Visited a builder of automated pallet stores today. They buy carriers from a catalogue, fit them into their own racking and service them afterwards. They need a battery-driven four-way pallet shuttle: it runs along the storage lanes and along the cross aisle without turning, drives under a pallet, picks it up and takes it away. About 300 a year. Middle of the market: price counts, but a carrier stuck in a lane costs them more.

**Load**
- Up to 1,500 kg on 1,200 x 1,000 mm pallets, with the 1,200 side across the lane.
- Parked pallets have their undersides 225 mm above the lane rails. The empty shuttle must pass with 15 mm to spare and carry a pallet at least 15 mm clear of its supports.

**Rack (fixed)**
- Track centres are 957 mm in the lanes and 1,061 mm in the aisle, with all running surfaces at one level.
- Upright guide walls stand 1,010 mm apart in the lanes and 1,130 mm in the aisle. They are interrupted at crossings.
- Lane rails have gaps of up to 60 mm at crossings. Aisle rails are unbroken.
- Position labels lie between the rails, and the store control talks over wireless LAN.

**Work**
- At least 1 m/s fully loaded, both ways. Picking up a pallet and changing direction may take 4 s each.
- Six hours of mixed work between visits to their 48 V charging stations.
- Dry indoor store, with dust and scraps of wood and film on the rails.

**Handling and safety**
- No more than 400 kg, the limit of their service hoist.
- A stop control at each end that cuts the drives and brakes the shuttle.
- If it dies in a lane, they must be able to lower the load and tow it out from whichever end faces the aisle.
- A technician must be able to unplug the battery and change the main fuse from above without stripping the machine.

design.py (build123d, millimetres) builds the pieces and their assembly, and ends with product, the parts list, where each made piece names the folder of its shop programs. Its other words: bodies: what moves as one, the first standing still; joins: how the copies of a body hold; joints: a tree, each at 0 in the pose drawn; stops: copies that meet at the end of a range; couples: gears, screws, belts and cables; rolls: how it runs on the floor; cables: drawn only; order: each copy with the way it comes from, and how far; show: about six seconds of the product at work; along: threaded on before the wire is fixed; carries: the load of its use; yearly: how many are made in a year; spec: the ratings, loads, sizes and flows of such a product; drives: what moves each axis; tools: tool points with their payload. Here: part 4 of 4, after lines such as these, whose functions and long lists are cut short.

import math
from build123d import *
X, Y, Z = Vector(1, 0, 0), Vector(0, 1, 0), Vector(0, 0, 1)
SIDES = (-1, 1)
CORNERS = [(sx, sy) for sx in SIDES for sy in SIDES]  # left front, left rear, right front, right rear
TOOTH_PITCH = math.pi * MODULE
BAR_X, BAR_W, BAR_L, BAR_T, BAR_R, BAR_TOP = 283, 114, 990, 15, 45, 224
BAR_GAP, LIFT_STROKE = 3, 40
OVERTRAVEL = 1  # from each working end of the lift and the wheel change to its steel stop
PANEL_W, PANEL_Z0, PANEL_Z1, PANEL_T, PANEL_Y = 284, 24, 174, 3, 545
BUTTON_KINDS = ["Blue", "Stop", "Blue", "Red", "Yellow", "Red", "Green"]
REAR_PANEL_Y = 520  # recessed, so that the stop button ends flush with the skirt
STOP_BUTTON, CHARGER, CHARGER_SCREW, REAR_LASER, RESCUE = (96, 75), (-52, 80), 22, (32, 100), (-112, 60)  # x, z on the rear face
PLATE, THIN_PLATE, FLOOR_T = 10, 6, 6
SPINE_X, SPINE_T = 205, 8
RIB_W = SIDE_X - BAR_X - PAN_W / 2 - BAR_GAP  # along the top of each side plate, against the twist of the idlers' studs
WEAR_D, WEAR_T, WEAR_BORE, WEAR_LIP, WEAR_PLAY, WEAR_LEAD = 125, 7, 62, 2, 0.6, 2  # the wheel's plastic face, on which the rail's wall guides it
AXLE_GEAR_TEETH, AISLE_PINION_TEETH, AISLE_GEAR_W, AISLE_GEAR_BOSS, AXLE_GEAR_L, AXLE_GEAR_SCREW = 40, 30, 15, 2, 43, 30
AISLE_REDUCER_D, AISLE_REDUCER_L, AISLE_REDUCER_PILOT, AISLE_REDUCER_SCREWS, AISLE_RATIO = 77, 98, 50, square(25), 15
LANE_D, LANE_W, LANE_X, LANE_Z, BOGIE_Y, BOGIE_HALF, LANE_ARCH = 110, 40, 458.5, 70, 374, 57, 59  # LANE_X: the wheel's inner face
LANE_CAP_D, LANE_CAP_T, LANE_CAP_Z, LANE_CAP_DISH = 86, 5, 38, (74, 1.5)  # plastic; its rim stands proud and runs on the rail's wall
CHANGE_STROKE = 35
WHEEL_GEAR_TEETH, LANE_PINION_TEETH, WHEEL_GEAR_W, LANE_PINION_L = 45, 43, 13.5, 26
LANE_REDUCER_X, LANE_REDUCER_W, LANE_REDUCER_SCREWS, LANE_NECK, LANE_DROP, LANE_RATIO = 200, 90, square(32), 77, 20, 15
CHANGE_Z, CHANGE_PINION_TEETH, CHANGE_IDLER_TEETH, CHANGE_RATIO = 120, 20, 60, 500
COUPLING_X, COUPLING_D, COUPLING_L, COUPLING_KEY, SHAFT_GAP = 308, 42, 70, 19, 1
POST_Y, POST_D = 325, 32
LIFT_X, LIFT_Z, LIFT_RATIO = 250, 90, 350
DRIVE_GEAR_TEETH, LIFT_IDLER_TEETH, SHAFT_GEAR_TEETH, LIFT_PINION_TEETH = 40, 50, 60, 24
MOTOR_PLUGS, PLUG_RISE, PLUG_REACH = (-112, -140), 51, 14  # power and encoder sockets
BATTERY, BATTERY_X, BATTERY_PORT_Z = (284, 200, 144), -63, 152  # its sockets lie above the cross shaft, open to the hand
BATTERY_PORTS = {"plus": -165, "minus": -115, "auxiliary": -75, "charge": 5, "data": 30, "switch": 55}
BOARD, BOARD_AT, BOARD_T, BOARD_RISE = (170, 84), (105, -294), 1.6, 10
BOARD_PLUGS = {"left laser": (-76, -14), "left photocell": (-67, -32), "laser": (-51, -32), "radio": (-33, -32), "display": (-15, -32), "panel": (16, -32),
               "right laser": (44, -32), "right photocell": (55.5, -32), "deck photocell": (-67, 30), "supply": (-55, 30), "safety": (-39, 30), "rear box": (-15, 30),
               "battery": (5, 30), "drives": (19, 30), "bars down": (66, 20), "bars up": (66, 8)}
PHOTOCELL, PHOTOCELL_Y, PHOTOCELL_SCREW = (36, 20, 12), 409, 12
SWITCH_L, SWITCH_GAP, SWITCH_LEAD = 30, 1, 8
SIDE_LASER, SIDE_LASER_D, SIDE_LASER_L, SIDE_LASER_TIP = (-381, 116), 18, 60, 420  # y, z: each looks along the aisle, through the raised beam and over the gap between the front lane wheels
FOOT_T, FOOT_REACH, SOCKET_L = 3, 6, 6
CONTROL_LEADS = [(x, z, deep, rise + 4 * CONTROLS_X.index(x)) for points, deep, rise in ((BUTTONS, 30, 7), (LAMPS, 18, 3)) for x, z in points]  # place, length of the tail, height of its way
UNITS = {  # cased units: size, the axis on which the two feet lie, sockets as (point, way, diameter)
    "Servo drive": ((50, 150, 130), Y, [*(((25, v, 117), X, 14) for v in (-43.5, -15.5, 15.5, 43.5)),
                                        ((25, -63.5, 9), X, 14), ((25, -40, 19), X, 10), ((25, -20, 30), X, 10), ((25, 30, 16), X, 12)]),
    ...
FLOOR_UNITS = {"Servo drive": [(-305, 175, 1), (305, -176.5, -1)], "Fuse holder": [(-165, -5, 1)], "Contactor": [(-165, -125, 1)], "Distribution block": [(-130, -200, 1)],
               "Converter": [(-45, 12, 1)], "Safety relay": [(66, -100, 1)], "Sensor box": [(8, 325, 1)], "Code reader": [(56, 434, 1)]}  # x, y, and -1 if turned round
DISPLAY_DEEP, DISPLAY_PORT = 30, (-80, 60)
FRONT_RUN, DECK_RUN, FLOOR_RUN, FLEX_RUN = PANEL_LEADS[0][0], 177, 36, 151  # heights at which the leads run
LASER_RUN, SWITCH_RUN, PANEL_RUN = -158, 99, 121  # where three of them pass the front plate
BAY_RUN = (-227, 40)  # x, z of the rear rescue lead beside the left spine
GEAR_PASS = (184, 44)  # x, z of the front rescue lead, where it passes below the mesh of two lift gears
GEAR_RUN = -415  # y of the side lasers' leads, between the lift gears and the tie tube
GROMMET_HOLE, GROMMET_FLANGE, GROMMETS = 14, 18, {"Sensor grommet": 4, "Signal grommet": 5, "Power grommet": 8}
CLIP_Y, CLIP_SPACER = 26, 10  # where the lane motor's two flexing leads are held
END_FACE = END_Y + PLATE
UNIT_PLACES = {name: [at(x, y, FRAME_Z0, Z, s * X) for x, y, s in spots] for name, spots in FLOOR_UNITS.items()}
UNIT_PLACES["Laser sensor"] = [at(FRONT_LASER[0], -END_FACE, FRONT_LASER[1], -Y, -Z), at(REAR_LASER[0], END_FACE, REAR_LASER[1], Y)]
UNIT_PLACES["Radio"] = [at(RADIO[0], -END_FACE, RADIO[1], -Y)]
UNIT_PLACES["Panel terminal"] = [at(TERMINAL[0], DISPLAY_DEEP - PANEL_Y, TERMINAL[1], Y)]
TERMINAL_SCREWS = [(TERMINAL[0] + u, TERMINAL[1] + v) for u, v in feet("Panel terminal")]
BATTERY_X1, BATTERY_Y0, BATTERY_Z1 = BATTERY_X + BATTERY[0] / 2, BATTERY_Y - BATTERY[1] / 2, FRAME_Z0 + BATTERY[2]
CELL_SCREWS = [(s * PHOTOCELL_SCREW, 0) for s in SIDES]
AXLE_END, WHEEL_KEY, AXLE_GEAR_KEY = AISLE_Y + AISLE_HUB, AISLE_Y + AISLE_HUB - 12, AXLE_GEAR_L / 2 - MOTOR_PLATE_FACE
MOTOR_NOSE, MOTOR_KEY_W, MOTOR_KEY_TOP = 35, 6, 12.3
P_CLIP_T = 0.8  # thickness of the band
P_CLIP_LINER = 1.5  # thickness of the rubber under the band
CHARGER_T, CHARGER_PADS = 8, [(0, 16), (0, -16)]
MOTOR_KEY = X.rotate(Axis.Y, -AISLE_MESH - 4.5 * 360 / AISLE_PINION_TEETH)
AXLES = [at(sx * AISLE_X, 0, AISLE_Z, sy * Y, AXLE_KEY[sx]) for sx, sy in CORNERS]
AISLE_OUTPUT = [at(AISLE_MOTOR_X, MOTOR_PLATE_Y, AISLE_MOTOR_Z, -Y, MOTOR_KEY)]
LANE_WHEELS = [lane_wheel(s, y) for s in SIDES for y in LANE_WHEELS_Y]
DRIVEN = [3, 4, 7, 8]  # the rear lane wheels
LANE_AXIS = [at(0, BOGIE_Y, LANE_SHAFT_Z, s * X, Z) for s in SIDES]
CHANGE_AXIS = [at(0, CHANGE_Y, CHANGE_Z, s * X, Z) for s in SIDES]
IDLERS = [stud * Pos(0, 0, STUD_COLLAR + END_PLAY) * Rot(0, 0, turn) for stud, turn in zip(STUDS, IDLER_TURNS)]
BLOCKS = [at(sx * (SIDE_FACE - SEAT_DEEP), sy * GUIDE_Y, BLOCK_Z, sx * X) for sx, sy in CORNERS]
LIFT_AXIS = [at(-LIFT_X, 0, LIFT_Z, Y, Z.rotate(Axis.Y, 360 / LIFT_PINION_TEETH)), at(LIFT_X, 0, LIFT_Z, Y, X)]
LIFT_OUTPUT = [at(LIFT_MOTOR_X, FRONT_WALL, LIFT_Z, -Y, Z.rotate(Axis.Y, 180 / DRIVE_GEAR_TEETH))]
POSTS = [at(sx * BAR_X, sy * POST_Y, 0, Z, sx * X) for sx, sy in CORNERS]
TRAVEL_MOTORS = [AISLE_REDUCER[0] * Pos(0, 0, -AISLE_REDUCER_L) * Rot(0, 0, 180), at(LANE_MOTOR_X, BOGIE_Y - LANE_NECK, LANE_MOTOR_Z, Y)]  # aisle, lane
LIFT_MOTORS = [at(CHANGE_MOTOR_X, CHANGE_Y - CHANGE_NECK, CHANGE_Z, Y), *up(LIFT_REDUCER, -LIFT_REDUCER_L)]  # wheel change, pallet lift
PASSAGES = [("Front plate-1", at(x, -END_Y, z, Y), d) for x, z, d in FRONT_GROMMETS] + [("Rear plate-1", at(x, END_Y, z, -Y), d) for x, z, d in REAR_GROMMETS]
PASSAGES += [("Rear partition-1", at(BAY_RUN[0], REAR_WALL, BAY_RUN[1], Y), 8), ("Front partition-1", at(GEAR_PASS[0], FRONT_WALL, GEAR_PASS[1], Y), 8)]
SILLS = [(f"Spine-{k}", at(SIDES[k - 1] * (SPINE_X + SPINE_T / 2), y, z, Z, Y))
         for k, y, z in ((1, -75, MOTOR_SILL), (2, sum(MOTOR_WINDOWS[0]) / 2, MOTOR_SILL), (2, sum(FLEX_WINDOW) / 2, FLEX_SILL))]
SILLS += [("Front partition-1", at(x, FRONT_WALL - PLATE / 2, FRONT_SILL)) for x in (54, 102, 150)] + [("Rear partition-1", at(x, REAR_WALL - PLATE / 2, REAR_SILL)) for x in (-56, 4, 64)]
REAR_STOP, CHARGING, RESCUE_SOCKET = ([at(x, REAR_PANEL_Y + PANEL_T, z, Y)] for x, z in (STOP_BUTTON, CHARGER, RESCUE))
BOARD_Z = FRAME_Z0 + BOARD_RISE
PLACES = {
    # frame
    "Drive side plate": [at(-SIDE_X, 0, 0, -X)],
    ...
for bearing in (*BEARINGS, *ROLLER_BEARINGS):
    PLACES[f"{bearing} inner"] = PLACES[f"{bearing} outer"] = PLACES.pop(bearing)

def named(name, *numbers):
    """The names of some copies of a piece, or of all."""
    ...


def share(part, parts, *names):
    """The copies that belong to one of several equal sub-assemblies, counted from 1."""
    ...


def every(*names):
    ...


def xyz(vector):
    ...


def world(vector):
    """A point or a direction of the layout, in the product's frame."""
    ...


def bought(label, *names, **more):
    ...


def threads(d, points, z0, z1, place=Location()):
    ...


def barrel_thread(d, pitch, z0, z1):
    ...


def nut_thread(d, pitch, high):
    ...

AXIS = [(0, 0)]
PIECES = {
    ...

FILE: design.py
    **bought("LiFePO4 battery pack 48 V 30 Ah with protection and management board, thermistors, CAN port, fused charge port, switch input and two folding handles, all six sockets on one long side",
             "Battery", finish="#24405e paint", grams=17000),
    **bought("photoelectric sensor 24 V PNP", "Photocell", finish="black plastic", grams=15, threads=threads(3, CELL_SCREWS, 0, -8)),
    **bought("inductive proximity switch M8x1, 24 V PNP, 2 mm, make and break outputs", "Proximity switch", finish="nickel", grams=14, threads=barrel_thread(8, 1, 0, SWITCH_L)),
    **bought("touch display 8 inch, 24 V, RS-485", "Display", finish="#6e1424 plastic", grams=600, threads=threads(4, TERMINAL_SCREWS, -DISPLAY_DEEP, 8 - DISPLAY_DEEP)),
    **{f"{colour} button": {"bought": f"panel push button 16 mm, {action}, flush, 3 A, {colour.lower()}", "finish": f"{colour.lower()} plastic", "grams": 14, "threads": barrel_thread(16, 1, 0, -15)}
       for colour, action in (("Blue", "momentary"), ("Red", "latching"), ("Yellow", "momentary"), ("Green", "momentary"))},
    **bought("stop switch 16 mm, latching, flush, red, two positive-opening break contacts", "Stop button", finish="red plastic", grams=18, threads=barrel_thread(16, 1, 0, -15)),
    **bought("emergency stop button 16 mm, 30 mm mushroom, two positive-opening break contacts", "Emergency stop", finish="red plastic", grams=28, threads=barrel_thread(16, 1, 0, -10)),
    **bought("panel socket M16, 8 poles, 60 V 7 A", "Rescue socket", finish="nickel", grams=16, threads=barrel_thread(16, 1, 0, -10)),
    **bought("panel indicator lamp 8 mm, LED, 24 V DC", "Lamp", finish="#3a3d44 plastic", grams=5, threads=barrel_thread(8, 0.75, 0, -18)),
    **bought("button fixing nut M16x1", "Button nut", finish="nickel", grams=2, threads=nut_thread(16, 1, 3)),
    **bought("lamp fixing nut M8x0.75", "Lamp nut", finish="nickel", grams=0.6, threads=nut_thread(8, 0.75, 2)),
    **bought("male-female hexagon standoff M3 x 10 + 6, 5.5 across flats, brass", "Board standoff", finish="brass", grams=2,
             threads=barrel_thread(3, 0.5, 0, -6) + threads(3, AXIS, BOARD_RISE, BOARD_RISE - 7.5)),
    **{name: {"bought": f"male-female hexagon standoff M4 x {length} + 8, 7 across flats, steel", "finish": "zinc steel", "grams": round(length / 3),
              "threads": barrel_thread(4, 0.7, 0, -8) + threads(4, AXIS, length, length - 10)}
       for length, names in ((PANEL_Y - END_FACE, ("Panel standoff", "End prop")), (REAR_PANEL_Y - END_FACE, ("Rear standoff", "Side prop"))) for name in names},
    **{name: {"bought": f"split push-in cable grommet for a 14 hole, grips {lead} mm", "material": "rubber EPDM", "finish": "black rubber", "grams": 2} for name, lead in GROMMETS.items()},
    **bought("self-adhesive EPDM strip 8 x 2, cut 44 long", "Chafe strip", material="rubber EPDM", finish="black rubber", grams=1),
    **bought("P-clip 15 mm, band 12 wide, rubber-lined steel, M5", "Clip band", material="zinc steel", finish="zinc steel", grams=6.6),
    **bought("P-clip 15 mm, band 12 wide, rubber-lined steel, M5", "Clip liner", material="rubber", finish="black rubber", grams=1.6, flexible=True),
    **bought("aluminium round spacer M5 x 10, plain, outside 10", "Clip spacer", finish="aluminium", grams=1.5),
    **bought("charging contact plate, two poles, 60 V 20 A", "Charging base", finish="black plastic", grams=40, threads=threads(4, [(s * CHARGER_SCREW, 0) for s in SIDES], 0, CHARGER_T)),
    **bought("charging contact plate, two poles, 60 V 20 A", "Plus pad", "Minus pad", finish="copper", grams=15),
}


def end_fixings(*numbers):
    return named("End washer", *numbers) + named("End screw", *numbers)


SIDE_NAMES, CORNER_NAMES = ("left", "right"), ("left front", "left rear", "right front", "right rear")
AXLE_PIECES = ("Front axle", "Rear axle", "Axle bearing inner", "Roller bearing inner", "Axle circlip", "Wheel key", "Axle key",
               "Aisle core", "Aisle tyre", "Wear ring", "Aisle cap", "Axle end screw", "Aisle cap screw")
BODIES = {
    "left axle": share(1, 2, *AXLE_PIECES) + share(1, 4, "Coupling", "Coupling screw") + every("Support bearing inner", "Axle gear", "Axle gear key", "Axle gear screw"),
    "right axle": share(2, 2, *AXLE_PIECES) + share(2, 4, "Coupling", "Coupling screw"),
    "aisle output": every("Aisle reducer output", "Aisle pinion", "Aisle pinion key") + end_fixings(23),
    "aisle rotor": ["Travel motor rotor-1", "Aisle reducer input-1"],
    "carrier": every("Left beam", "Right beam", "Tie tube", "Reducer bracket", "Guide block", "Guide shim", "Block screw", "Stub axle", "Wheel bearing inner", "Wheel circlip",
                     "Lane reducer case", "Lane reducer screw", "Rack", "Rack screw", "Rack dowel", "Beam cover", "Cover screw", "Gear guard", "Guard screw", "Guard pin", "Side prop")
               + end_fixings(*range(10, 18)) + share(1, 2, "Shaft bearing outer") + share(2, 2, "Travel motor stator", "Travel motor brake", "Travel motor encoder") + share(2, 4, "Motor screw"),
    "lane shaft": every("Lane shaft", "Lane pinion", "Lane pinion key", "Lane shim", "Lane circlip", "Lane reducer output") + share(1, 2, "Shaft bearing inner", "Reducer key"),
    "lane rotor": ["Travel motor rotor-2", "Lane reducer input-1"],
    **{f"lane wheel {k}": share(k, 8, "Lane core", "Lane tyre", "Lane cap", "Lane cap screw", "Wheel bearing outer")
       + (share(DRIVEN.index(k) + 1, 4, "Wheel gear", "Wheel gear screw") if k in DRIVEN else []) for k in range(1, 9)},
    "cross shaft": every("Cross shaft", "Coupling key", "Pinion shaft", "Pinion circlip", "Change reducer output") + share(2, 2, "Coupling", "Coupling screw", "Shaft bearing inner", "Reducer key"),
    "change rotor": ["Lift motor rotor-1", "Change reducer input-1"],
    **{f"change idler {k}": [f"Change idler-{k}", f"Idler bush-{k}"] for k in range(1, 7)},
    "lift output": every("Lift reducer output", "Drive gear", "Drive gear key") + end_fixings(22),
    "lift rotor": ["Lift motor rotor-2", "Lift reducer input-1"],
    **{f"lift idler {k}": [f"Lift idler-{k}", f"Idler bush-{k + 6}"] for k in range(1, 4)},
    **{f"{side} lift shaft": share(k, 2, "Lift shaft", "Lift pinion", "Lift pinion key", "Lift circlip", "Shaft gear", "Shaft gear key", "Gear bearing inner", "Jack bearing inner") for k, side in enumerate(SIDE_NAMES, 1)},
    **{f"{side} bar": share(k, 2, "Lifting bar", "Bar screw", "Post", "Post flange", "Flange screw", "Bar dowel") + end_fixings(16 + 2 * k, 17 + 2 * k) for k, side in enumerate(SIDE_NAMES, 1)},
}
BODIES = {"carrier": BODIES["carrier"], "frame": [copy for copy in every(*PLACES) if not any(copy in body for body in BODIES.values())], **BODIES}


def pairs(how, firsts, seconds):
    """Joins each of the first copies to its own one of the second."""
    return [[first, seconds[k * len(seconds) // len(firsts)], how] for k, first in enumerate(firsts)]


AXLE_NAMES = ["Front axle-1", "Rear axle-1", "Front axle-2", "Rear axle-2"]
JACK_NAMES = every("Left jack", "Right jack")
BEAM_NAMES = every("Left beam", "Right beam")
SIDE_PLATE_NAMES = every("Drive side plate", "Side plate")
JOINS = [
    *([a, b, "weld"] for a in SIDE_PLATE_NAMES for b in every("Front plate", "Rear plate", "Front partition", "Rear partition")),
    *([a, b, "weld"] for a in every("Spine", "Side rib") for b in every("Front partition", "Rear partition")),
    *pairs("weld", every("Side rib"), SIDE_PLATE_NAMES),
    *([a, b, "weld"] for a in every("Tie tube") for b in BEAM_NAMES),
    *(["Motor plate-1", b, "weld"] for b in ("Spine-1", "Drive side plate-1", "Side rib-1")), ["Reducer bracket-1", "Tie tube-2", "weld"],
    *pairs("weld", every("Bar pan", "Lid ledge"), ["Hood-1"]), *pairs("weld", every("Fitting seat"), ["Deck lid-1"]),
    ["Slot window-1", "Control panel-1", "glue"], *pairs("glue", every("Chafe strip"), [plate for plate, _ in SILLS]),
    *(join for name, lead in GROMMETS.items() for join in pairs("press", every(name), [plate for plate, _, d in PASSAGES if d == lead])),
    *pairs("overmould", every("Aisle tyre", "Lane tyre"), every("Aisle core", "Lane core")),
    *pairs("press", every("Axle bearing inner"), AXLE_NAMES),
    *pairs("press", every("Roller bearing inner"), AXLE_NAMES),
    *pairs("press", every("Wheel bearing outer"), every("Lane core")),
    ["Support bearing outer-1", "Motor plate-1", "press"],
    *pairs("press", every("Shaft bearing outer"), BEAM_NAMES + every("Pinion housing")),
    *pairs("press", every("Idler bush"), every("Change idler", "Lift idler")),
    *pairs("press", every("Post wiper"), JACK_NAMES),
    *pairs("press", every("Rack dowel"), every("Rack")),
    *pairs("press", every("Jack dowel"), every("Front partition", "Rear partition")),
    *pairs("press", every("Bar dowel"), every("Post flange")),
    *pairs("press", every("Guard pin"), BEAM_NAMES),
    *pairs("press", every("Display stud"), ["Control panel-1"]),  # self-clinching studs
]


def hinge(moves, place, axis, base="frame", name=None):
    return {"name": name or moves, "type": "hinge", "on": base, "moves": moves, "at": world(place.position), "axis": world(axis)}


def slide(name, moves, place, axis, span, base="frame"):
    return {"name": name, "type": "slide", "on": base, "moves": moves, "at": world(place.position), "axis": world(axis), "range": span}


def couple(follows, drive, ratio, *between, **more):
    return {"follows": follows, "drive": drive, "ratio": ratio, "between": list(between), **more}


def per_mm(teeth):
    """Degrees that a gear turns for a millimetre of its rack."""
    return 360 / (teeth * TOOTH_PITCH)


CHANGE_SPAN, LIFT_SPAN = [-OVERTRAVEL, CHANGE_STROKE + OVERTRAVEL], [-LIFT_STROKE - OVERTRAVEL, OVERTRAVEL]
JOINTS = [
    hinge("left axle", AXLES[0], Y, name="aisle"), hinge("right axle", AXLES[2], Y),
    hinge("aisle output", AISLE_OUTPUT[0], Y), hinge("aisle rotor", TRAVEL_MOTORS[0], Y),
    slide("change", "frame", BLOCKS[0], Z, CHANGE_SPAN, "carrier"),
    hinge("cross shaft", CHANGE_AXIS[0], X), hinge("change rotor", LIFT_MOTORS[0], Y),
    *(hinge(f"change idler {k}", place, X) for k, place in enumerate(IDLERS[:6], 1)),
    hinge("lane shaft", LANE_AXIS[0], X, "carrier", "lane"), hinge("lane rotor", TRAVEL_MOTORS[1], Y, "carrier"),
    *(hinge(f"lane wheel {k}", place, X, "carrier") for k, place in enumerate(LANE_WHEELS, 1)),
    slide("lift", "right bar", POSTS[2], Z, LIFT_SPAN), slide("left bar", "left bar", POSTS[0], Z, LIFT_SPAN),
    *(hinge(f"{side} lift shaft", place, Y) for side, place in zip(SIDE_NAMES, LIFT_AXIS)),
    *(hinge(f"lift idler {k}", place, Y) for k, place in enumerate(IDLERS[6:], 1)),
    hinge("lift output", LIFT_OUTPUT[0], Y), hinge("lift rotor", LIFT_MOTORS[1], Y),
]
IDLER_RATIO = CHANGE_PINION_TEETH / CHANGE_IDLER_TEETH
COUPLES = [
    couple("aisle output", "aisle", -AXLE_GEAR_TEETH / AISLE_PINION_TEETH, "Aisle pinion-1", "Axle gear-1"),
    couple("aisle rotor", "aisle output", AISLE_RATIO, "Aisle reducer input-1", "Aisle reducer output-1", unit=True),
    couple("lane rotor", "lane", LANE_RATIO, "Lane reducer input-1", "Lane reducer output-1", unit=True),
    *(couple(f"lane wheel {k}", "lane", -LANE_PINION_TEETH / WHEEL_GEAR_TEETH, f"Wheel gear-{n + 1}", f"Lane pinion-{n // 2 + 1}") for n, k in enumerate(DRIVEN)),
    couple("change idler 6", "change", -per_mm(CHANGE_IDLER_TEETH), "Change idler-6", "Rack-4"),
    couple("cross shaft", "change idler 6", -1 / IDLER_RATIO, "Pinion shaft-2", "Change idler-6"),
    *(couple(f"change idler {k}", "cross shaft", -IDLER_RATIO, f"Change idler-{k}", f"Pinion shaft-{side}") for k, side in ((2, 1), (3, 1), (5, 2))),
    *(couple(f"change idler {k}", f"change idler {k + 1}", -1, f"Change idler-{k}", f"Change idler-{k + 1}") for k in (1, 4)),
    couple("change rotor", "cross shaft", CHANGE_RATIO, "Change reducer input-1", "Change reducer output-1", unit=True),
    couple("right lift shaft", "lift", -per_mm(LIFT_PINION_TEETH), "Lift pinion-3", "Post-3"),
    couple("lift idler 3", "right lift shaft", -SHAFT_GEAR_TEETH / LIFT_IDLER_TEETH, "Lift idler-3", "Shaft gear-2"),
    couple("lift idler 2", "lift idler 3", -1, "Lift idler-2", "Lift idler-3"),
    couple("lift output", "lift idler 2", -LIFT_IDLER_TEETH / DRIVE_GEAR_TEETH, "Drive gear-1", "Lift idler-2"),
    couple("lift idler 1", "lift output", -DRIVE_GEAR_TEETH / LIFT_IDLER_TEETH, "Lift idler-1", "Drive gear-1"),
    couple("left lift shaft", "lift idler 1", -LIFT_IDLER_TEETH / SHAFT_GEAR_TEETH, "Shaft gear-1", "Lift idler-1"),
    couple("left bar", "left lift shaft", 1 / per_mm(LIFT_PINION_TEETH), "Post-1", "Lift pinion-1"),
    couple("lift rotor", "lift output", LIFT_RATIO, "Lift reducer input-1", "Lift reducer output-1", unit=True),
]
STOP_PAIRS = [("change", CHANGE_SPAN[0], "Tie tube-1", "Stop block-1"), ("change", CHANGE_SPAN[1], "Tie tube-1", "Side plate-1"),
              ("lift", LIFT_SPAN[1], "End washer-20", "Right jack-1"), ("lift", LIFT_SPAN[0], "Post flange-3", "Jack cover-3"),
              ("left bar", LIFT_SPAN[1], "End washer-18", "Left jack-1"), ("left bar", LIFT_SPAN[0], "Post flange-1", "Jack cover-1")]


# ---- Cables
def socket(unit, number, copy=1):
    point, way, _ = UNITS[unit][2][number]
    return (UNIT_PLACES[unit][copy - 1] * Pos(Vector(point) + SOCKET_L * way)).position


def motor_socket(motor, number):
    return (motor * Pos(-PLUG_REACH, PLUG_RISE, MOTOR_PLUGS[number])).position


def board_plug(name):
    return Vector(BOARD_AT[0] + BOARD_PLUGS[name][0], BOARD_AT[1] + BOARD_PLUGS[name][1], BOARD_Z + BOARD_T)


def tail(name, number, z=0, x=0):
    """Where the lead leaves a sensor or a button."""
    return (PLACES[name][number - 1] * Pos(x, 0, z)).position

def lead(d, finish, start, *moves, carried=0):
    """A cable with round bends. A move names the coordinates that change, or is a point; the first points ride on the carrier."""
    corners = [Vector(start)]
    for move in moves:
        corners.append(Vector(*(move.get(axis, old) for axis, old in zip("xyz", corners[-1]))) if isinstance(move, dict) else Vector(move))
    ways = [(b - a).normalized() for a, b in zip(corners, corners[1:])]
    points = [(corners[0], ways[0])]
    for corner, before, after in zip(corners[1:], ways, ways[1:]):
        reach = 3.3 * d * math.tan(math.radians(before.get_angle(after)) / 2)
        points += [(corner - reach * before, before), (corner + reach * after, after)] if reach > 0.01 else [(corner, after)]
    points.append((corners[-1], ways[-1]))
    return {"d": d, "finish": finish, "through": [["carrier" if k < carried else "frame", world(point), world(way)] for k, (point, way) in enumerate(points)]}


def to_board(d, plug, start, *moves):
    """A signal lead that runs across to its plug's line, along it, and down into the plug."""
    end = board_plug(plug)
    return lead(d, SIGNAL, start, *moves, dict(y=end.Y), end)


def arch(d, finish, start, top, end):
    """A lead between two terminals that face up."""
    return lead(d, finish, start, dict(z=top), dict(x=end.X, y=end.Y), end)


def drop(d, finish, port, end):
    """A lead from the battery, over the cross shaft and down to a terminal that faces up."""
    return lead(d, finish, BATTERY_SOCKETS[port], dict(y=end.Y), end)


def to_drive(d, finish, number, start, *moves):
    """A lead that runs along the left bay and turns in to the left drive."""
    end = socket("Servo drive", number)
    return lead(d, finish, start, *moves, dict(y=end.Y), end)


def to_box(port, start, *moves):
    end = socket("Sensor box", port)
    return lead(4, SIGNAL, start, *moves, end)


POWER, MINUS, MOTOR, ENCODER, SIGNAL = "red rubber", "black rubber", "orange rubber", "green rubber", "grey rubber"
MOTOR_LEADS = [(0, 9, MOTOR), (1, 6, ENCODER)]
BATTERY_SOCKETS = {name: Vector(x, BATTERY_Y0 - SOCKET_L, BATTERY_PORT_Z) for name, x in BATTERY_PORTS.items()}
CELL_TAILS = [tail("Photocell", k, -PHOTOCELL[2] / 2, PHOTOCELL[0] / 2) for k in range(1, 7)]
PLUG_X = {name: board_plug(name).X for name in BOARD_PLUGS}
BOX_X, BOX_Z = [socket("Sensor box", k).X for k in range(6)], socket("Sensor box", 0).Z
ARCH_RUN, LEFT_DRIVE_Z, RIGHT_DRIVE = 122, socket("Servo drive", 0).Z, [socket("Servo drive", k, 2) for k in range(8)]
FLEX_X = [SPINE_X + SPINE_T + CLIP_SPACER + P_CLIP_T + P_CLIP_LINER + u for u in (10.5, 3)]  # side by side in the clip
# Rails. 48 V: battery (30 Ah, 90 A peak) > 50 A slow fuse > contactor > distribution block > both twin drives, on 16 mm2 and 2 x 6 mm2.
#   Only one axis moves at a time; a travel motor takes 30 A, and 60 A for 3 s. One red latching button is the main switch: it goes straight
#   to the battery's switch input, which cuts all its outlets. The charging pads feed its fused charge port, 15 A, dead until a charger is sensed.
#   The battery reports its charge, temperature and faults to the board on CAN.
# 24 V, 6 A: the battery's fused outlet > converter > safety relay and control board; the board feeds the sensors, radio, display and lamps,
#   and the drives' logic and brake outputs by the CAN lead. 5 V and 3.3 V are made on the board.
# Left drive: pallet-lift motor and aisle motor. Right drive: lane motor and wheel-change motor. Each motor has an orange lead for
#   its phases and its brake (24 V, 0.5 A, switched by the drive) and a green one for its encoder.
# Stop: the rear mushroom and the panel's stop switch are in series on both channels of the safety relay, which drops the
#   contactor and the drives' STO inputs; the brakes then close. Only the upper blue button re-arms it, on the relay's own reset terminals.
# Rescue: a pendant on the socket at either end feeds the drives 48 V, 24 V, CAN and STO, past battery, fuse and board. It lowers the bars,
#   changes the wheels, or opens the travel brakes for a tow.
# The controller lets the shuttle travel only while a carrier switch and a bar switch confirm an end position, and the laser ahead sees a free way.
CABLES = [
    drop(8, POWER, "plus", socket("Fuse holder", 0)),
    arch(8, POWER, socket("Fuse holder", 1), ARCH_RUN, socket("Contactor", 0)),
    arch(8, POWER, socket("Contactor", 1), ARCH_RUN, socket("Distribution block", 0)),
    lead(8, MINUS, BATTERY_SOCKETS["minus"], dict(y=25), dict(y=-30, z=ARCH_RUN), dict(y=socket("Distribution block", 1).Y), socket("Distribution block", 1)),
    to_drive(12, MINUS, 4, socket("Distribution block", 2), dict(x=BAY_RUN[0])),
    lead(12, MINUS, socket("Distribution block", 3), dict(x=110), dict(x=190, y=RIGHT_DRIVE[4].Y), RIGHT_DRIVE[4]),
    drop(7, MINUS, "auxiliary", socket("Converter", 0)),
    lead(8, MINUS, BATTERY_SOCKETS["charge"], dict(y=46), dict(x=CHARGER[0], z=DECK_RUN), dict(y=360), dict(z=CHARGER[1]), CHARGING[0].position),  # back over the battery
    to_drive(8, MINUS, 7, tail("Rescue socket", 1, -20), dict(y=430), dict(x=BAY_RUN[0], y=385, z=BAY_RUN[1])),
    lead(8, MINUS, tail("Rescue socket", 2, -20), dict(y=-430), dict(x=GEAR_PASS[0], z=GEAR_PASS[1]), dict(y=-245), dict(y=RIGHT_DRIVE[7].Y, z=RIGHT_DRIVE[7].Z), RIGHT_DRIVE[7]),
    lead(5, SIGNAL, socket("Panel terminal", -1), dict(x=SWITCH_RUN), dict(y=-120), (BATTERY_PORTS["switch"], 20, BATTERY_PORT_Z), BATTERY_SOCKETS["switch"]),
    to_board(5, "battery", BATTERY_SOCKETS["data"], dict(y=25), dict(z=62), dict(x=86, y=-30), dict(y=-170), dict(x=PLUG_X["battery"], y=-215)),
    to_drive(9, MOTOR, 2, motor_socket(TRAVEL_MOTORS[0], 0), dict(x=-220), dict(y=85), dict(y=140, z=LEFT_DRIVE_Z)),
    lead(6, ENCODER, motor_socket(TRAVEL_MOTORS[0], 1), dict(x=-231), dict(y=socket("Servo drive", 3).Y), dict(z=LEFT_DRIVE_Z), socket("Servo drive", 3)),
    *(to_drive(d, finish, k, motor_socket(LIFT_MOTORS[1], k), dict(x=-100), dict(x=-160, z=FLEX_RUN), dict(x=-243 + 9 * k), dict(y=70), dict(y=95, z=LEFT_DRIVE_Z))
      for k, d, finish in MOTOR_LEADS),
    *(lead(d, finish, motor_socket(LIFT_MOTORS[0], k), dict(x=175), dict(x=240, z=end.Z), end) for k, d, finish in MOTOR_LEADS for end in [socket("Servo drive", 2 + k, 2)]),
    *(lead(d, finish, motor_socket(TRAVEL_MOTORS[1], k), dict(x=178), dict(x=FLEX_X[k], z=FLEX_RUN - 3), dict(y=CLIP_Y + 12, z=FLEX_RUN), dict(y=0), dict(y=-60, z=end.Z),
           dict(y=end.Y), end, carried=5) for k, d, finish in MOTOR_LEADS for end in [socket("Servo drive", k, 2)]),
    to_drive(6, SIGNAL, 5, RIGHT_DRIVE[5], dict(x=150), dict(x=100, y=-168), dict(x=BAY_RUN[0])),
    to_drive(6, SIGNAL, 6, socket("Safety relay", 2), dict(x=-110), dict(x=-170, z=socket("Servo drive", 6).Z), dict(x=BAY_RUN[0])),
    lead(5, SIGNAL, socket("Safety relay", 1), socket("Contactor", 2)),
    arch(6, MINUS, socket("Converter", 1), 150, socket("Safety relay", 0)),
    lead(5, SIGNAL, tail("Emergency stop", 1, -32), dict(y=400), dict(x=socket("Safety relay", 4).X, y=360), dict(y=POST_Y), dict(z=DECK_RUN), dict(y=socket("Safety relay", 4).Y), socket("Safety relay", 4)),
    to_board(6, "supply", socket("Converter", 2), dict(z=162), dict(x=PLUG_X["supply"], y=-110)),
    to_board(6, "safety", socket("Safety relay", 3), dict(z=168)),
    to_board(5, "drives", socket("Servo drive", 6, 2), dict(x=PLUG_X["drives"]), dict(y=-200, z=66)),
    to_board(8, "rear box", socket("Sensor box", 7), dict(z=DECK_RUN), dict(y=-100), dict(x=PLUG_X["rear box"], y=-200)),
    to_board(4, "left photocell", CELL_TAILS[0], dict(x=PLUG_X["left photocell"])),
    to_board(4, "right photocell", CELL_TAILS[2], dict(x=PLUG_X["right photocell"])),
    to_board(4, "left laser", tail("Side laser", 1, SIDE_LASER_L), dict(x=-340), dict(y=GEAR_RUN), dict(x=-200), (-120, -398, CELL_TAILS[0].Z), dict(x=PLUG_X["left laser"])),
    to_board(4, "right laser", tail("Side laser", 2, SIDE_LASER_L), dict(x=340), dict(y=GEAR_RUN), dict(x=215), dict(x=180, z=CELL_TAILS[0].Z), dict(x=PLUG_X["right laser"])),
    lead(4, SIGNAL, CELL_TAILS[4], dict(y=-315), dict(x=-40), dict(y=board_plug("deck photocell").Y, z=FRONT_RUN), dict(x=PLUG_X["deck photocell"]), board_plug("deck photocell")),  # with a service loop
    to_board(5, "laser", socket("Laser sensor", 0), dict(x=LASER_RUN), dict(z=FRONT_RUN), dict(y=-416), dict(x=PLUG_X["laser"])),
    to_board(5, "radio", socket("Radio", 0), dict(z=FRONT_RUN), dict(y=-428), dict(x=PLUG_X["radio"])),
    to_board(5, "display", (DISPLAY_PORT[0], DISPLAY_DEEP + SOCKET_L - PANEL_Y, DISPLAY_PORT[1]), dict(y=-492), dict(z=FRONT_RUN), dict(y=-440), dict(x=PLUG_X["display"])),
    to_board(8, "panel", socket("Panel terminal", -2), dict(x=PANEL_RUN)),  # three of the four leads behind the panel lie across it, so it can be drawn off and unplugged; the rescue lead runs straight back, so it gets 100 to spare, laid behind the display and not drawn
    lead(4, SIGNAL, tail("Proximity switch", 3, SWITCH_L), dict(y=board_plug("bars down").Y), dict(x=PLUG_X["bars down"]), board_plug("bars down")),
    lead(4, SIGNAL, tail("Proximity switch", 4, SWITCH_L), dict(y=-310), board_plug("bars up") + 40 * Z, board_plug("bars up")),
    to_box(0, CELL_TAILS[1], dict(x=BOX_X[0]), dict(z=BOX_Z)),
    *(to_box(k, tail("Proximity switch", k, SWITCH_L), dict(y=510), dict(z=BOX_Z)) for k in (1, 2)),
    to_box(3, socket("Laser sensor", 0, 2), dict(z=BOX_Z)),
    to_box(4, socket("Code reader", 0)),
    to_box(5, CELL_TAILS[3], dict(x=222), dict(z=BOX_Z), dict(x=BOX_X[5])),
    to_box(6, CELL_TAILS[5], dict(y=352), dict(z=130), dict(y=socket("Sensor box", 6).Y, z=95)),  # with a service loop
    *(lead(3, SIGNAL, (x, deep - PANEL_Y - PANEL_T, z), dict(y=socket("Panel terminal", k).Y), socket("Panel terminal", k)) for k, (x, z, deep, _) in enumerate(CONTROL_LEADS)),
]


# ---- Order of assembly
def put(what, *moves, **more):
    """One step; the moves lead from the place outward."""
    step = {"put": [what] if isinstance(what, str) else what, **more}
    if len(moves) == 1:
        step.update({"from": world(moves[0].normalized()), "travel": round(moves[0].length, 3)})
    elif moves:
        step["path"] = [world(move) for move in moves]
    return step


def axial(what, travel, *more):
    """Steps that bring copies in along their own axes."""
    ways = {}
    for copy in what:
        name, number = copy.rsplit("-", 1)
        ways.setdefault(tuple(xyz(Plane(PLACES[name][int(number) - 1]).z_dir)), []).append(copy)
    return [put(same, travel * Vector(way), *more) for way, same in ways.items()]


def group(name, *steps):
    return {"group": name, "steps": list(steps)}


def rings(bearing, *numbers):
    return named(f"{bearing} inner", *numbers) + named(f"{bearing} outer", *numbers)


def gearbox(kind):
    return every(*(f"{kind} reducer {part}" for part in ("case", "output", "input")))


def motor(kind, k, screws, way, reach=MOTOR_NOSE + 2):
    return [put(share(k, 2, *(f"{kind} motor {part}" for part in ("stator", "rotor", "brake", "encoder"))), reach * way, OUT), *axial(share(screws, 4, "Motor screw"), 175, OUT)]


def idler_steps(k, way, *more):
    gear = every("Change idler", "Lift idler")[k - 1]
    return [group(f"idler {k}", put(gear), put(f"Idler bush-{k}", 25 * way)), put(f"@idler {k}", 30 * way, *more),
            put(f"Idler shim-{k}", 10 * way), put(f"Idler circlip-{k}", 10 * way)]


def jack_steps(k):
    return group(f"{CORNER_NAMES[k - 1]} jack", put(JACK_NAMES[k - 1]), put(rings("Jack bearing", (1, 3, 4, 6)[k - 1]), -65 * Y), put(f"Post wiper-{k}", 10 * Z),
                 put(f"Jack cover-{k}", 10 * Z), put(share(k, 4, "Jack cover screw"), 10 * Z), put(f"Post-{k}", 100 * Z),
                 put(f"End washer-{17 + k}", -15 * Z), put(f"End screw-{17 + k}", -30 * Z), put(f"Post flange-{k}", 10 * Z), put(f"Bar dowel-{k}", 15 * Z),
                 put(f"Flange screw-{k}", 30 * Z))  # left finger-tight until the bar is on


def lift_shaft_steps(k):
    front, rear, side = 2 * k - 1, 2 * k, SIDE_NAMES[k - 1]
    return [jack_steps(front), jack_steps(rear),
            group(f"{side} lift shaft", put(f"Lift shaft-{k}"), *axial([f"Lift pinion key-{front}"], 10), put(f"Lift pinion-{front}", -100 * Y), put(rings("Gear bearing", k), -70 * Y),
                  put(f"@{CORNER_NAMES[front - 1]} jack", 720 * Y), put(f"Lift circlip-{rear}", 660 * Y), put(rings("Jack bearing", 3 * k - 1), 70 * Y),
                  *axial([f"Lift pinion key-{rear}"], 10), put(f"Lift pinion-{rear}", 55 * Y), put(f"@{CORNER_NAMES[rear - 1]} jack", 70 * Y)),
            put(f"@{side} lift shaft", *[50 * Y] * (k > 1), OUT)]


def half_axle_steps(k):
    out, name = CORNERS[k - 1][1] * Y, f"{CORNER_NAMES[k - 1]} axle"
    return [group(name, put(AXLE_NAMES[k - 1]), put(f"Axle circlip-{2 * k - 1}", 90 * out), put(rings("Axle bearing", k), 90 * out), put(f"Bearing spacer-{k}", 75 * out),
                  put(rings("Roller bearing", k), 55 * out), put(f"Axle circlip-{2 * k}", 30 * out), put(f"Cartridge-{k}", 90 * out),
                  *axial([f"Wheel key-{k}", f"Axle key-{k}" if k > 1 else "Axle gear key-1"], 10)),
            put(f"@{name}", 700 * out), *axial(share(k, 4, "Cartridge screw"), 25)]


def pinion_shaft_steps(k):
    out, name = SIDES[k - 1] * X, f"{SIDE_NAMES[k - 1]} pinion shaft"
    return [group(name, put(f"Pinion shaft-{k}"), put(rings("Shaft bearing", 2 + k), -90 * out), put(f"Pinion circlip-{k}", -80 * out), put(f"Coupling key-{2 * k}", 10 * Z)),
            put(f"@{name}", 120 * out), put(f"Coupling-{2 + k}", -40 * out, OUT)]


def lane_wheel_steps(k):
    out, name = SIDES[k > 4] * X, f"lane wheel {k}"
    gear = [put(f"Wheel gear-{DRIVEN.index(k) + 1}", -10 * out), put(share(DRIVEN.index(k) + 1, 4, "Wheel gear screw"), -30 * out)] if k in DRIVEN else []
    return [group(name, put(f"Lane core-{k}"), put(f"Lane tyre-{k}", in_place="poured"),  # moulded on the core
                  put(rings("Wheel bearing", 2 * k - 1), 40 * out), put(rings("Wheel bearing", 2 * k), 25 * out), *gear),
            put(f"@{name}", 60 * out)]


def aisle_wheel_steps(k):
    return [group(f"aisle wheel {k}", put(f"Aisle core-{k}"), put(f"Aisle tyre-{k}", in_place="poured")),  # moulded on the core
            put(f"@aisle wheel {k}", 50 * CORNERS[k - 1][1] * Y)]


def photocell_steps(k, holder, screws):
    return [group(f"photocell {k}", put(holder), put(f"Photocell-{k}", -10 * Z), put(screws, 10 * Z)), put(f"@photocell {k}", 30 * Z)]


def each(steps, numbers):
    return [step for k in numbers for step in steps(k)]


OUT = 200 * Z  # up and out of the frame
PAST_RIB = RIB_W + 2 * PLATE
FLOOR_UNIT_NAMES = every(*FLOOR_UNITS)
ORDER = [
    # frame
    put("Front partition-1"), put(every("Spine"), 20 * Y), put("Motor plate-1", -20 * X), put("Rear partition-1", 20 * Y),
    put("Drive side plate-1", -20 * X), put("Side plate-1", 20 * X), put(every("Side rib"), 20 * Z), put("Front plate-1", -20 * Y), put("Rear plate-1", 20 * Y),
    put("Floor pan-1", -20 * Z), *axial(every("Floor screw"), 15),
    *axial(every("Gear stud"), 15), *axial(named("End washer", *range(1, 10)), PAST_RIB, OUT), *axial(named("End screw", *range(1, 10)), PAST_RIB, OUT),
    put(every("Chafe strip"), 5 * Z), *axial(every(*GROMMETS), 12),
    *axial(every("Guide rail", "Guide block"), 10), *axial(every("Rail screw"), PAST_RIB, OUT),
    *axial(every("Pinion housing"), -PAST_RIB, OUT), *axial(every("Housing screw"), PAST_RIB, OUT),
    # aisle travel
    put(rings("Support bearing", 1), -14 * Y, 45 * X, OUT), put(gearbox("Aisle"), 35 * Y, OUT), *axial(every("Aisle reducer screw"), 45, OUT),
    put("Axle gear-1", -0.5 * Y, 20.4 * X, -20 * Y, 40 * X, OUT), *half_axle_steps(1), *axial(["Axle key-1"], 10), *half_axle_steps(3),
    *(put(f"Coupling-{k}", 37 * Y, -40 * s * X, OUT) for k, s in enumerate(SIDES, 1)), *half_axle_steps(2), *half_axle_steps(4),
    *axial(named("Coupling screw", 1, 2, 3, 4) + ["Axle gear screw-1"], 10),
    put("Aisle pinion key-1", 5.2 * MOTOR_KEY, -30 * Y, OUT), put("Aisle pinion-1", -30 * Y, OUT), put("End washer-23", -10 * Y, OUT), put("End screw-23", -30 * Y, OUT),
    *motor("Travel", 1, 1, Y), *each(pinion_shaft_steps, (1, 2)),
    # pallet lift
    *each(lift_shaft_steps, (1, 2)), *axial(every("Jack dowel"), 40, OUT), *axial(every("Front jack screw", "Rear jack screw"), 46, OUT),
    put(gearbox("Lift"), 55 * Y, OUT), *axial(every("Lift reducer screw"), 30), *axial(every("Drive gear key", "Shaft gear key"), 5.2, -30 * Y, OUT),
    put(every("Drive gear"), -45 * Y, OUT), put("End washer-22", -10 * Y), put("End screw-22", -25 * Y),
    put(every("Shaft gear"), -52 * Y, OUT), put(named("Lift circlip", 1, 3), -10 * Y), *each(lambda k: idler_steps(k, -Y, OUT), (7, 8, 9)),
    *motor("Lift", 2, 4, Y),
    # electrics on the floor
    put(FLOOR_UNIT_NAMES + ["Battery angle-1"], OUT), put(named("Battery screw", 3, 4), OUT), put(every("Board standoff"), 10 * Z), put("Control board-1", OUT), put(every("Board screw"), 10 * Z),
    *axial(every("Laser sensor", "Radio"), 20), *axial(every("Unit screw"), 170),
    *axial(every("Proximity switch"), 30), *axial(every("Switch nut"), 35), *axial(every("Side laser"), 40), *axial(every("Laser nut"), 28),
    # wheel change and lane travel
    *each(lambda k: idler_steps(k, SIDES[k > 3] * X), range(1, 7)),
    group("carrier", put("Left beam-1"), put(every("Tie tube"), 20 * X), put("Right beam-1", 20 * X), put("Reducer bracket-1", 40 * Z),
          *axial(every("Stub axle"), 20), *axial(named("End washer", *range(10, 18)), 10), *axial(named("End screw", *range(10, 18)), 25), *axial(every("Guard pin"), 20),
          put(gearbox("Lane"), -20 * X), *axial(every("Lane reducer screw"), 20)),
    put("@carrier", OUT), put(every("Guide shim"), OUT), *axial(every("Block screw"), 28),
    put(named("Rack", 1, 3), -5 * Y, OUT), put(named("Rack", 2, 4), 5 * Y, OUT), *axial(every("Rack dowel"), 35), *axial(every("Rack screw"), 38),
    put(every("Stop block"), 30 * Z), *axial(every("Stop screw"), 28), *axial(every("Brace screw"), 38),
    group("lane shaft", put("Lane shaft-1"), put("Reducer key-1", 10 * Z)), put("@lane shaft", 950 * X),
    *axial(rings("Shaft bearing", 1, 2), 50), put(every("Lane pinion key"), 10 * Z), *axial(every("Lane pinion"), 35), *axial(every("Lane shim"), 10), *axial(every("Lane circlip"), 10),
    *motor("Travel", 2, 2, -Y, 50),
    group("cross shaft", put("Cross shaft-1"), put("Reducer key-2", 10 * Z), put(gearbox("Change"), 230 * X), put(named("Coupling key", 1, 3), 10 * Z)),
    put("@cross shaft", OUT, aside={f"Coupling-{3 + k}": world(s * COUPLING_L / 2 * X) for k, s in enumerate(SIDES)}),
    put(every("Change reducer screw"), 21 * X, -10 * Z, 55 * X, OUT), *axial(named("Coupling screw", 5, 6, 7, 8), 10), *motor("Lift", 1, 3, -Y),
    put("Clip spacer-1", 10 * X, OUT), put(every("Clip band", "Clip liner"), 10 * X, OUT), put("Clip washer-1", -3 * Z, 25 * X, OUT), put("Clip screw-1", 45 * X, OUT),
    # battery and panels
    put("Battery-1", OUT), put("Battery strap-1", 8 * X, OUT), put(named("Battery screw", 1, 2), OUT),
    *axial(every("Panel standoff", "Rear standoff", "End prop", "Side prop"), 12),
    *(step for k in range(1, 5) for step in photocell_steps(k, f"Cell arm-{k}", share(k, 4, "Photocell screw"))), put(every("Cell arm screw"), 10 * Z),
    group("control panel", put("Control panel-1"), put(every("Display stud"), -15 * Y), put("Slot window-1", 10 * Y), put("Display-1", 15 * Y), put(every("Display nut"), 10 * Y),
          put("Panel terminal-1", 10 * Y), put(every("Terminal screw"), 35 * Y),
          put(every(*(f"{kind} button" for kind in dict.fromkeys(BUTTON_KINDS)), "Lamp") + named("Rescue socket", 2), -35 * Y),
          put(named("Button nut", *range(1, 8), 10) + every("Lamp nut"), 30 * Y)),
    put("@control panel", -70 * Y),
    group("rear panel", put("Rear panel-1"), put(every("Emergency stop") + named("Rescue socket", 1), 35 * Y), put(named("Button nut", 8, 9), -32 * Y),
          put(every("Charging base", "Plus pad", "Minus pad"), 10 * Y), put(every("Charging screw"), -15 * Y)),
    put("@rear panel", 50 * Y), *axial(every("Panel screw"), 12),
    # wheels, hood and bars
    *axial(every("Beam cover"), 10), *axial(every("Gear guard"), 40), *axial(every("Cover screw", "Guard screw"), 14),
    *each(lane_wheel_steps, range(1, 9)), *axial(every("Wheel circlip"), 15), *axial(every("Lane cap"), 15), *axial(every("Lane cap screw"), 12),
    *each(aisle_wheel_steps, range(1, 5)), *axial(every("Wear ring"), 10), *axial(every("Aisle cap"), 10), *axial(every("Axle end screw", "Aisle cap screw"), 28),
    group("hood", put("Hood-1"), put(every("Bar pan", "Lid ledge"), -OUT)), put("@hood", OUT), put(every("Hood screw"), 30 * Z),
    group("lid", put("Deck lid-1"), put(every("Fitting seat"), -10 * Z)), put("@lid", 30 * Z), put(every("Lid screw"), 10 * Z),
    *(step for k in (1, 2) for step in photocell_steps(4 + k, f"Deck fitting-{k}", share(k, 4, "Fitting screw"))), put(share(2, 2, "Fitting screw"), 10 * Z),
    put(every("Lifting bar"), 20 * Z), put(every("Bar screw"), 28 * Z),
]

product = {
    "name": "Four-way pallet shuttle",
    "yearly": 300,
    "pieces": PIECES,
    "bodies": BODIES,
    "joins": JOINS,
    "joints": JOINTS,
    "couples": COUPLES,
    "stops": [{"joint": joint, "at": value, "between": between} for joint, value, *between in STOP_PAIRS],
    "rolls": {"along": world(X), "wheels": [["aisle", *share(1, 2, "Aisle tyre")], ["right axle", *share(2, 2, "Aisle tyre")]], "driven_by": "aisle"},
    "drives": [  # the drives limit each peak to what its reducer is rated for, losses included: 108 of 120, 100 of 100, 598 of 600 and 436 of 480 N m
        {"joint": "aisle", "by": ["Travel motor stator-1", "Travel motor rotor-1"], "rated": 70, "peak": 140, "speed": 900, "brake": True},
        {"joint": "lane", "by": ["Travel motor stator-2", "Travel motor rotor-2"], "rated": 50, "peak": 100, "speed": 1400, "brake": True},
        {"joint": "change", "by": ["Lift motor stator-1", "Lift motor rotor-1"], "rated": 21000, "peak": 26000, "speed": 12.5, "brake": True},
        {"joint": "lift", "by": ["Lift motor stator-2", "Lift motor rotor-2"], "rated": 20000, "peak": 24000, "speed": 14, "brake": True},
    ],
    "tools": [{"on": f"Lifting bar-{k}", "at": world((s * BAR_X, 0, BAR_TOP)), "payload_kg": 750} for k, s in enumerate(SIDES, 1)],
    "carries": [{"on": every("Lifting bar"), "newtons": 14715}],
    "cables": CABLES,
    "order": ORDER,
    "show": [
        {"move": {"lift": -LIFT_STROKE}, "seconds": 1},
        {"move": {"aisle": 540}, "seconds": 1.5},
        {"move": {"change": CHANGE_STROKE}, "seconds": 1},
        {"move": {"lane": 720, **{f"lane wheel {k}": -720 * LANE_PINION_TEETH / WHEEL_GEAR_TEETH for k in range(1, 9) if k not in DRIVEN}}, "seconds": 1.5},
        {"move": {"lift": 0}, "seconds": 1},
    ],
    "spec": {"size": [2 * (AXLE_END + WEAR_T), 2 * (LANE_X + LANE_CAP_Z + LANE_CAP_T), BAR_TOP], "grams": 310000, "volts": 48, "run_hours": 6},
}
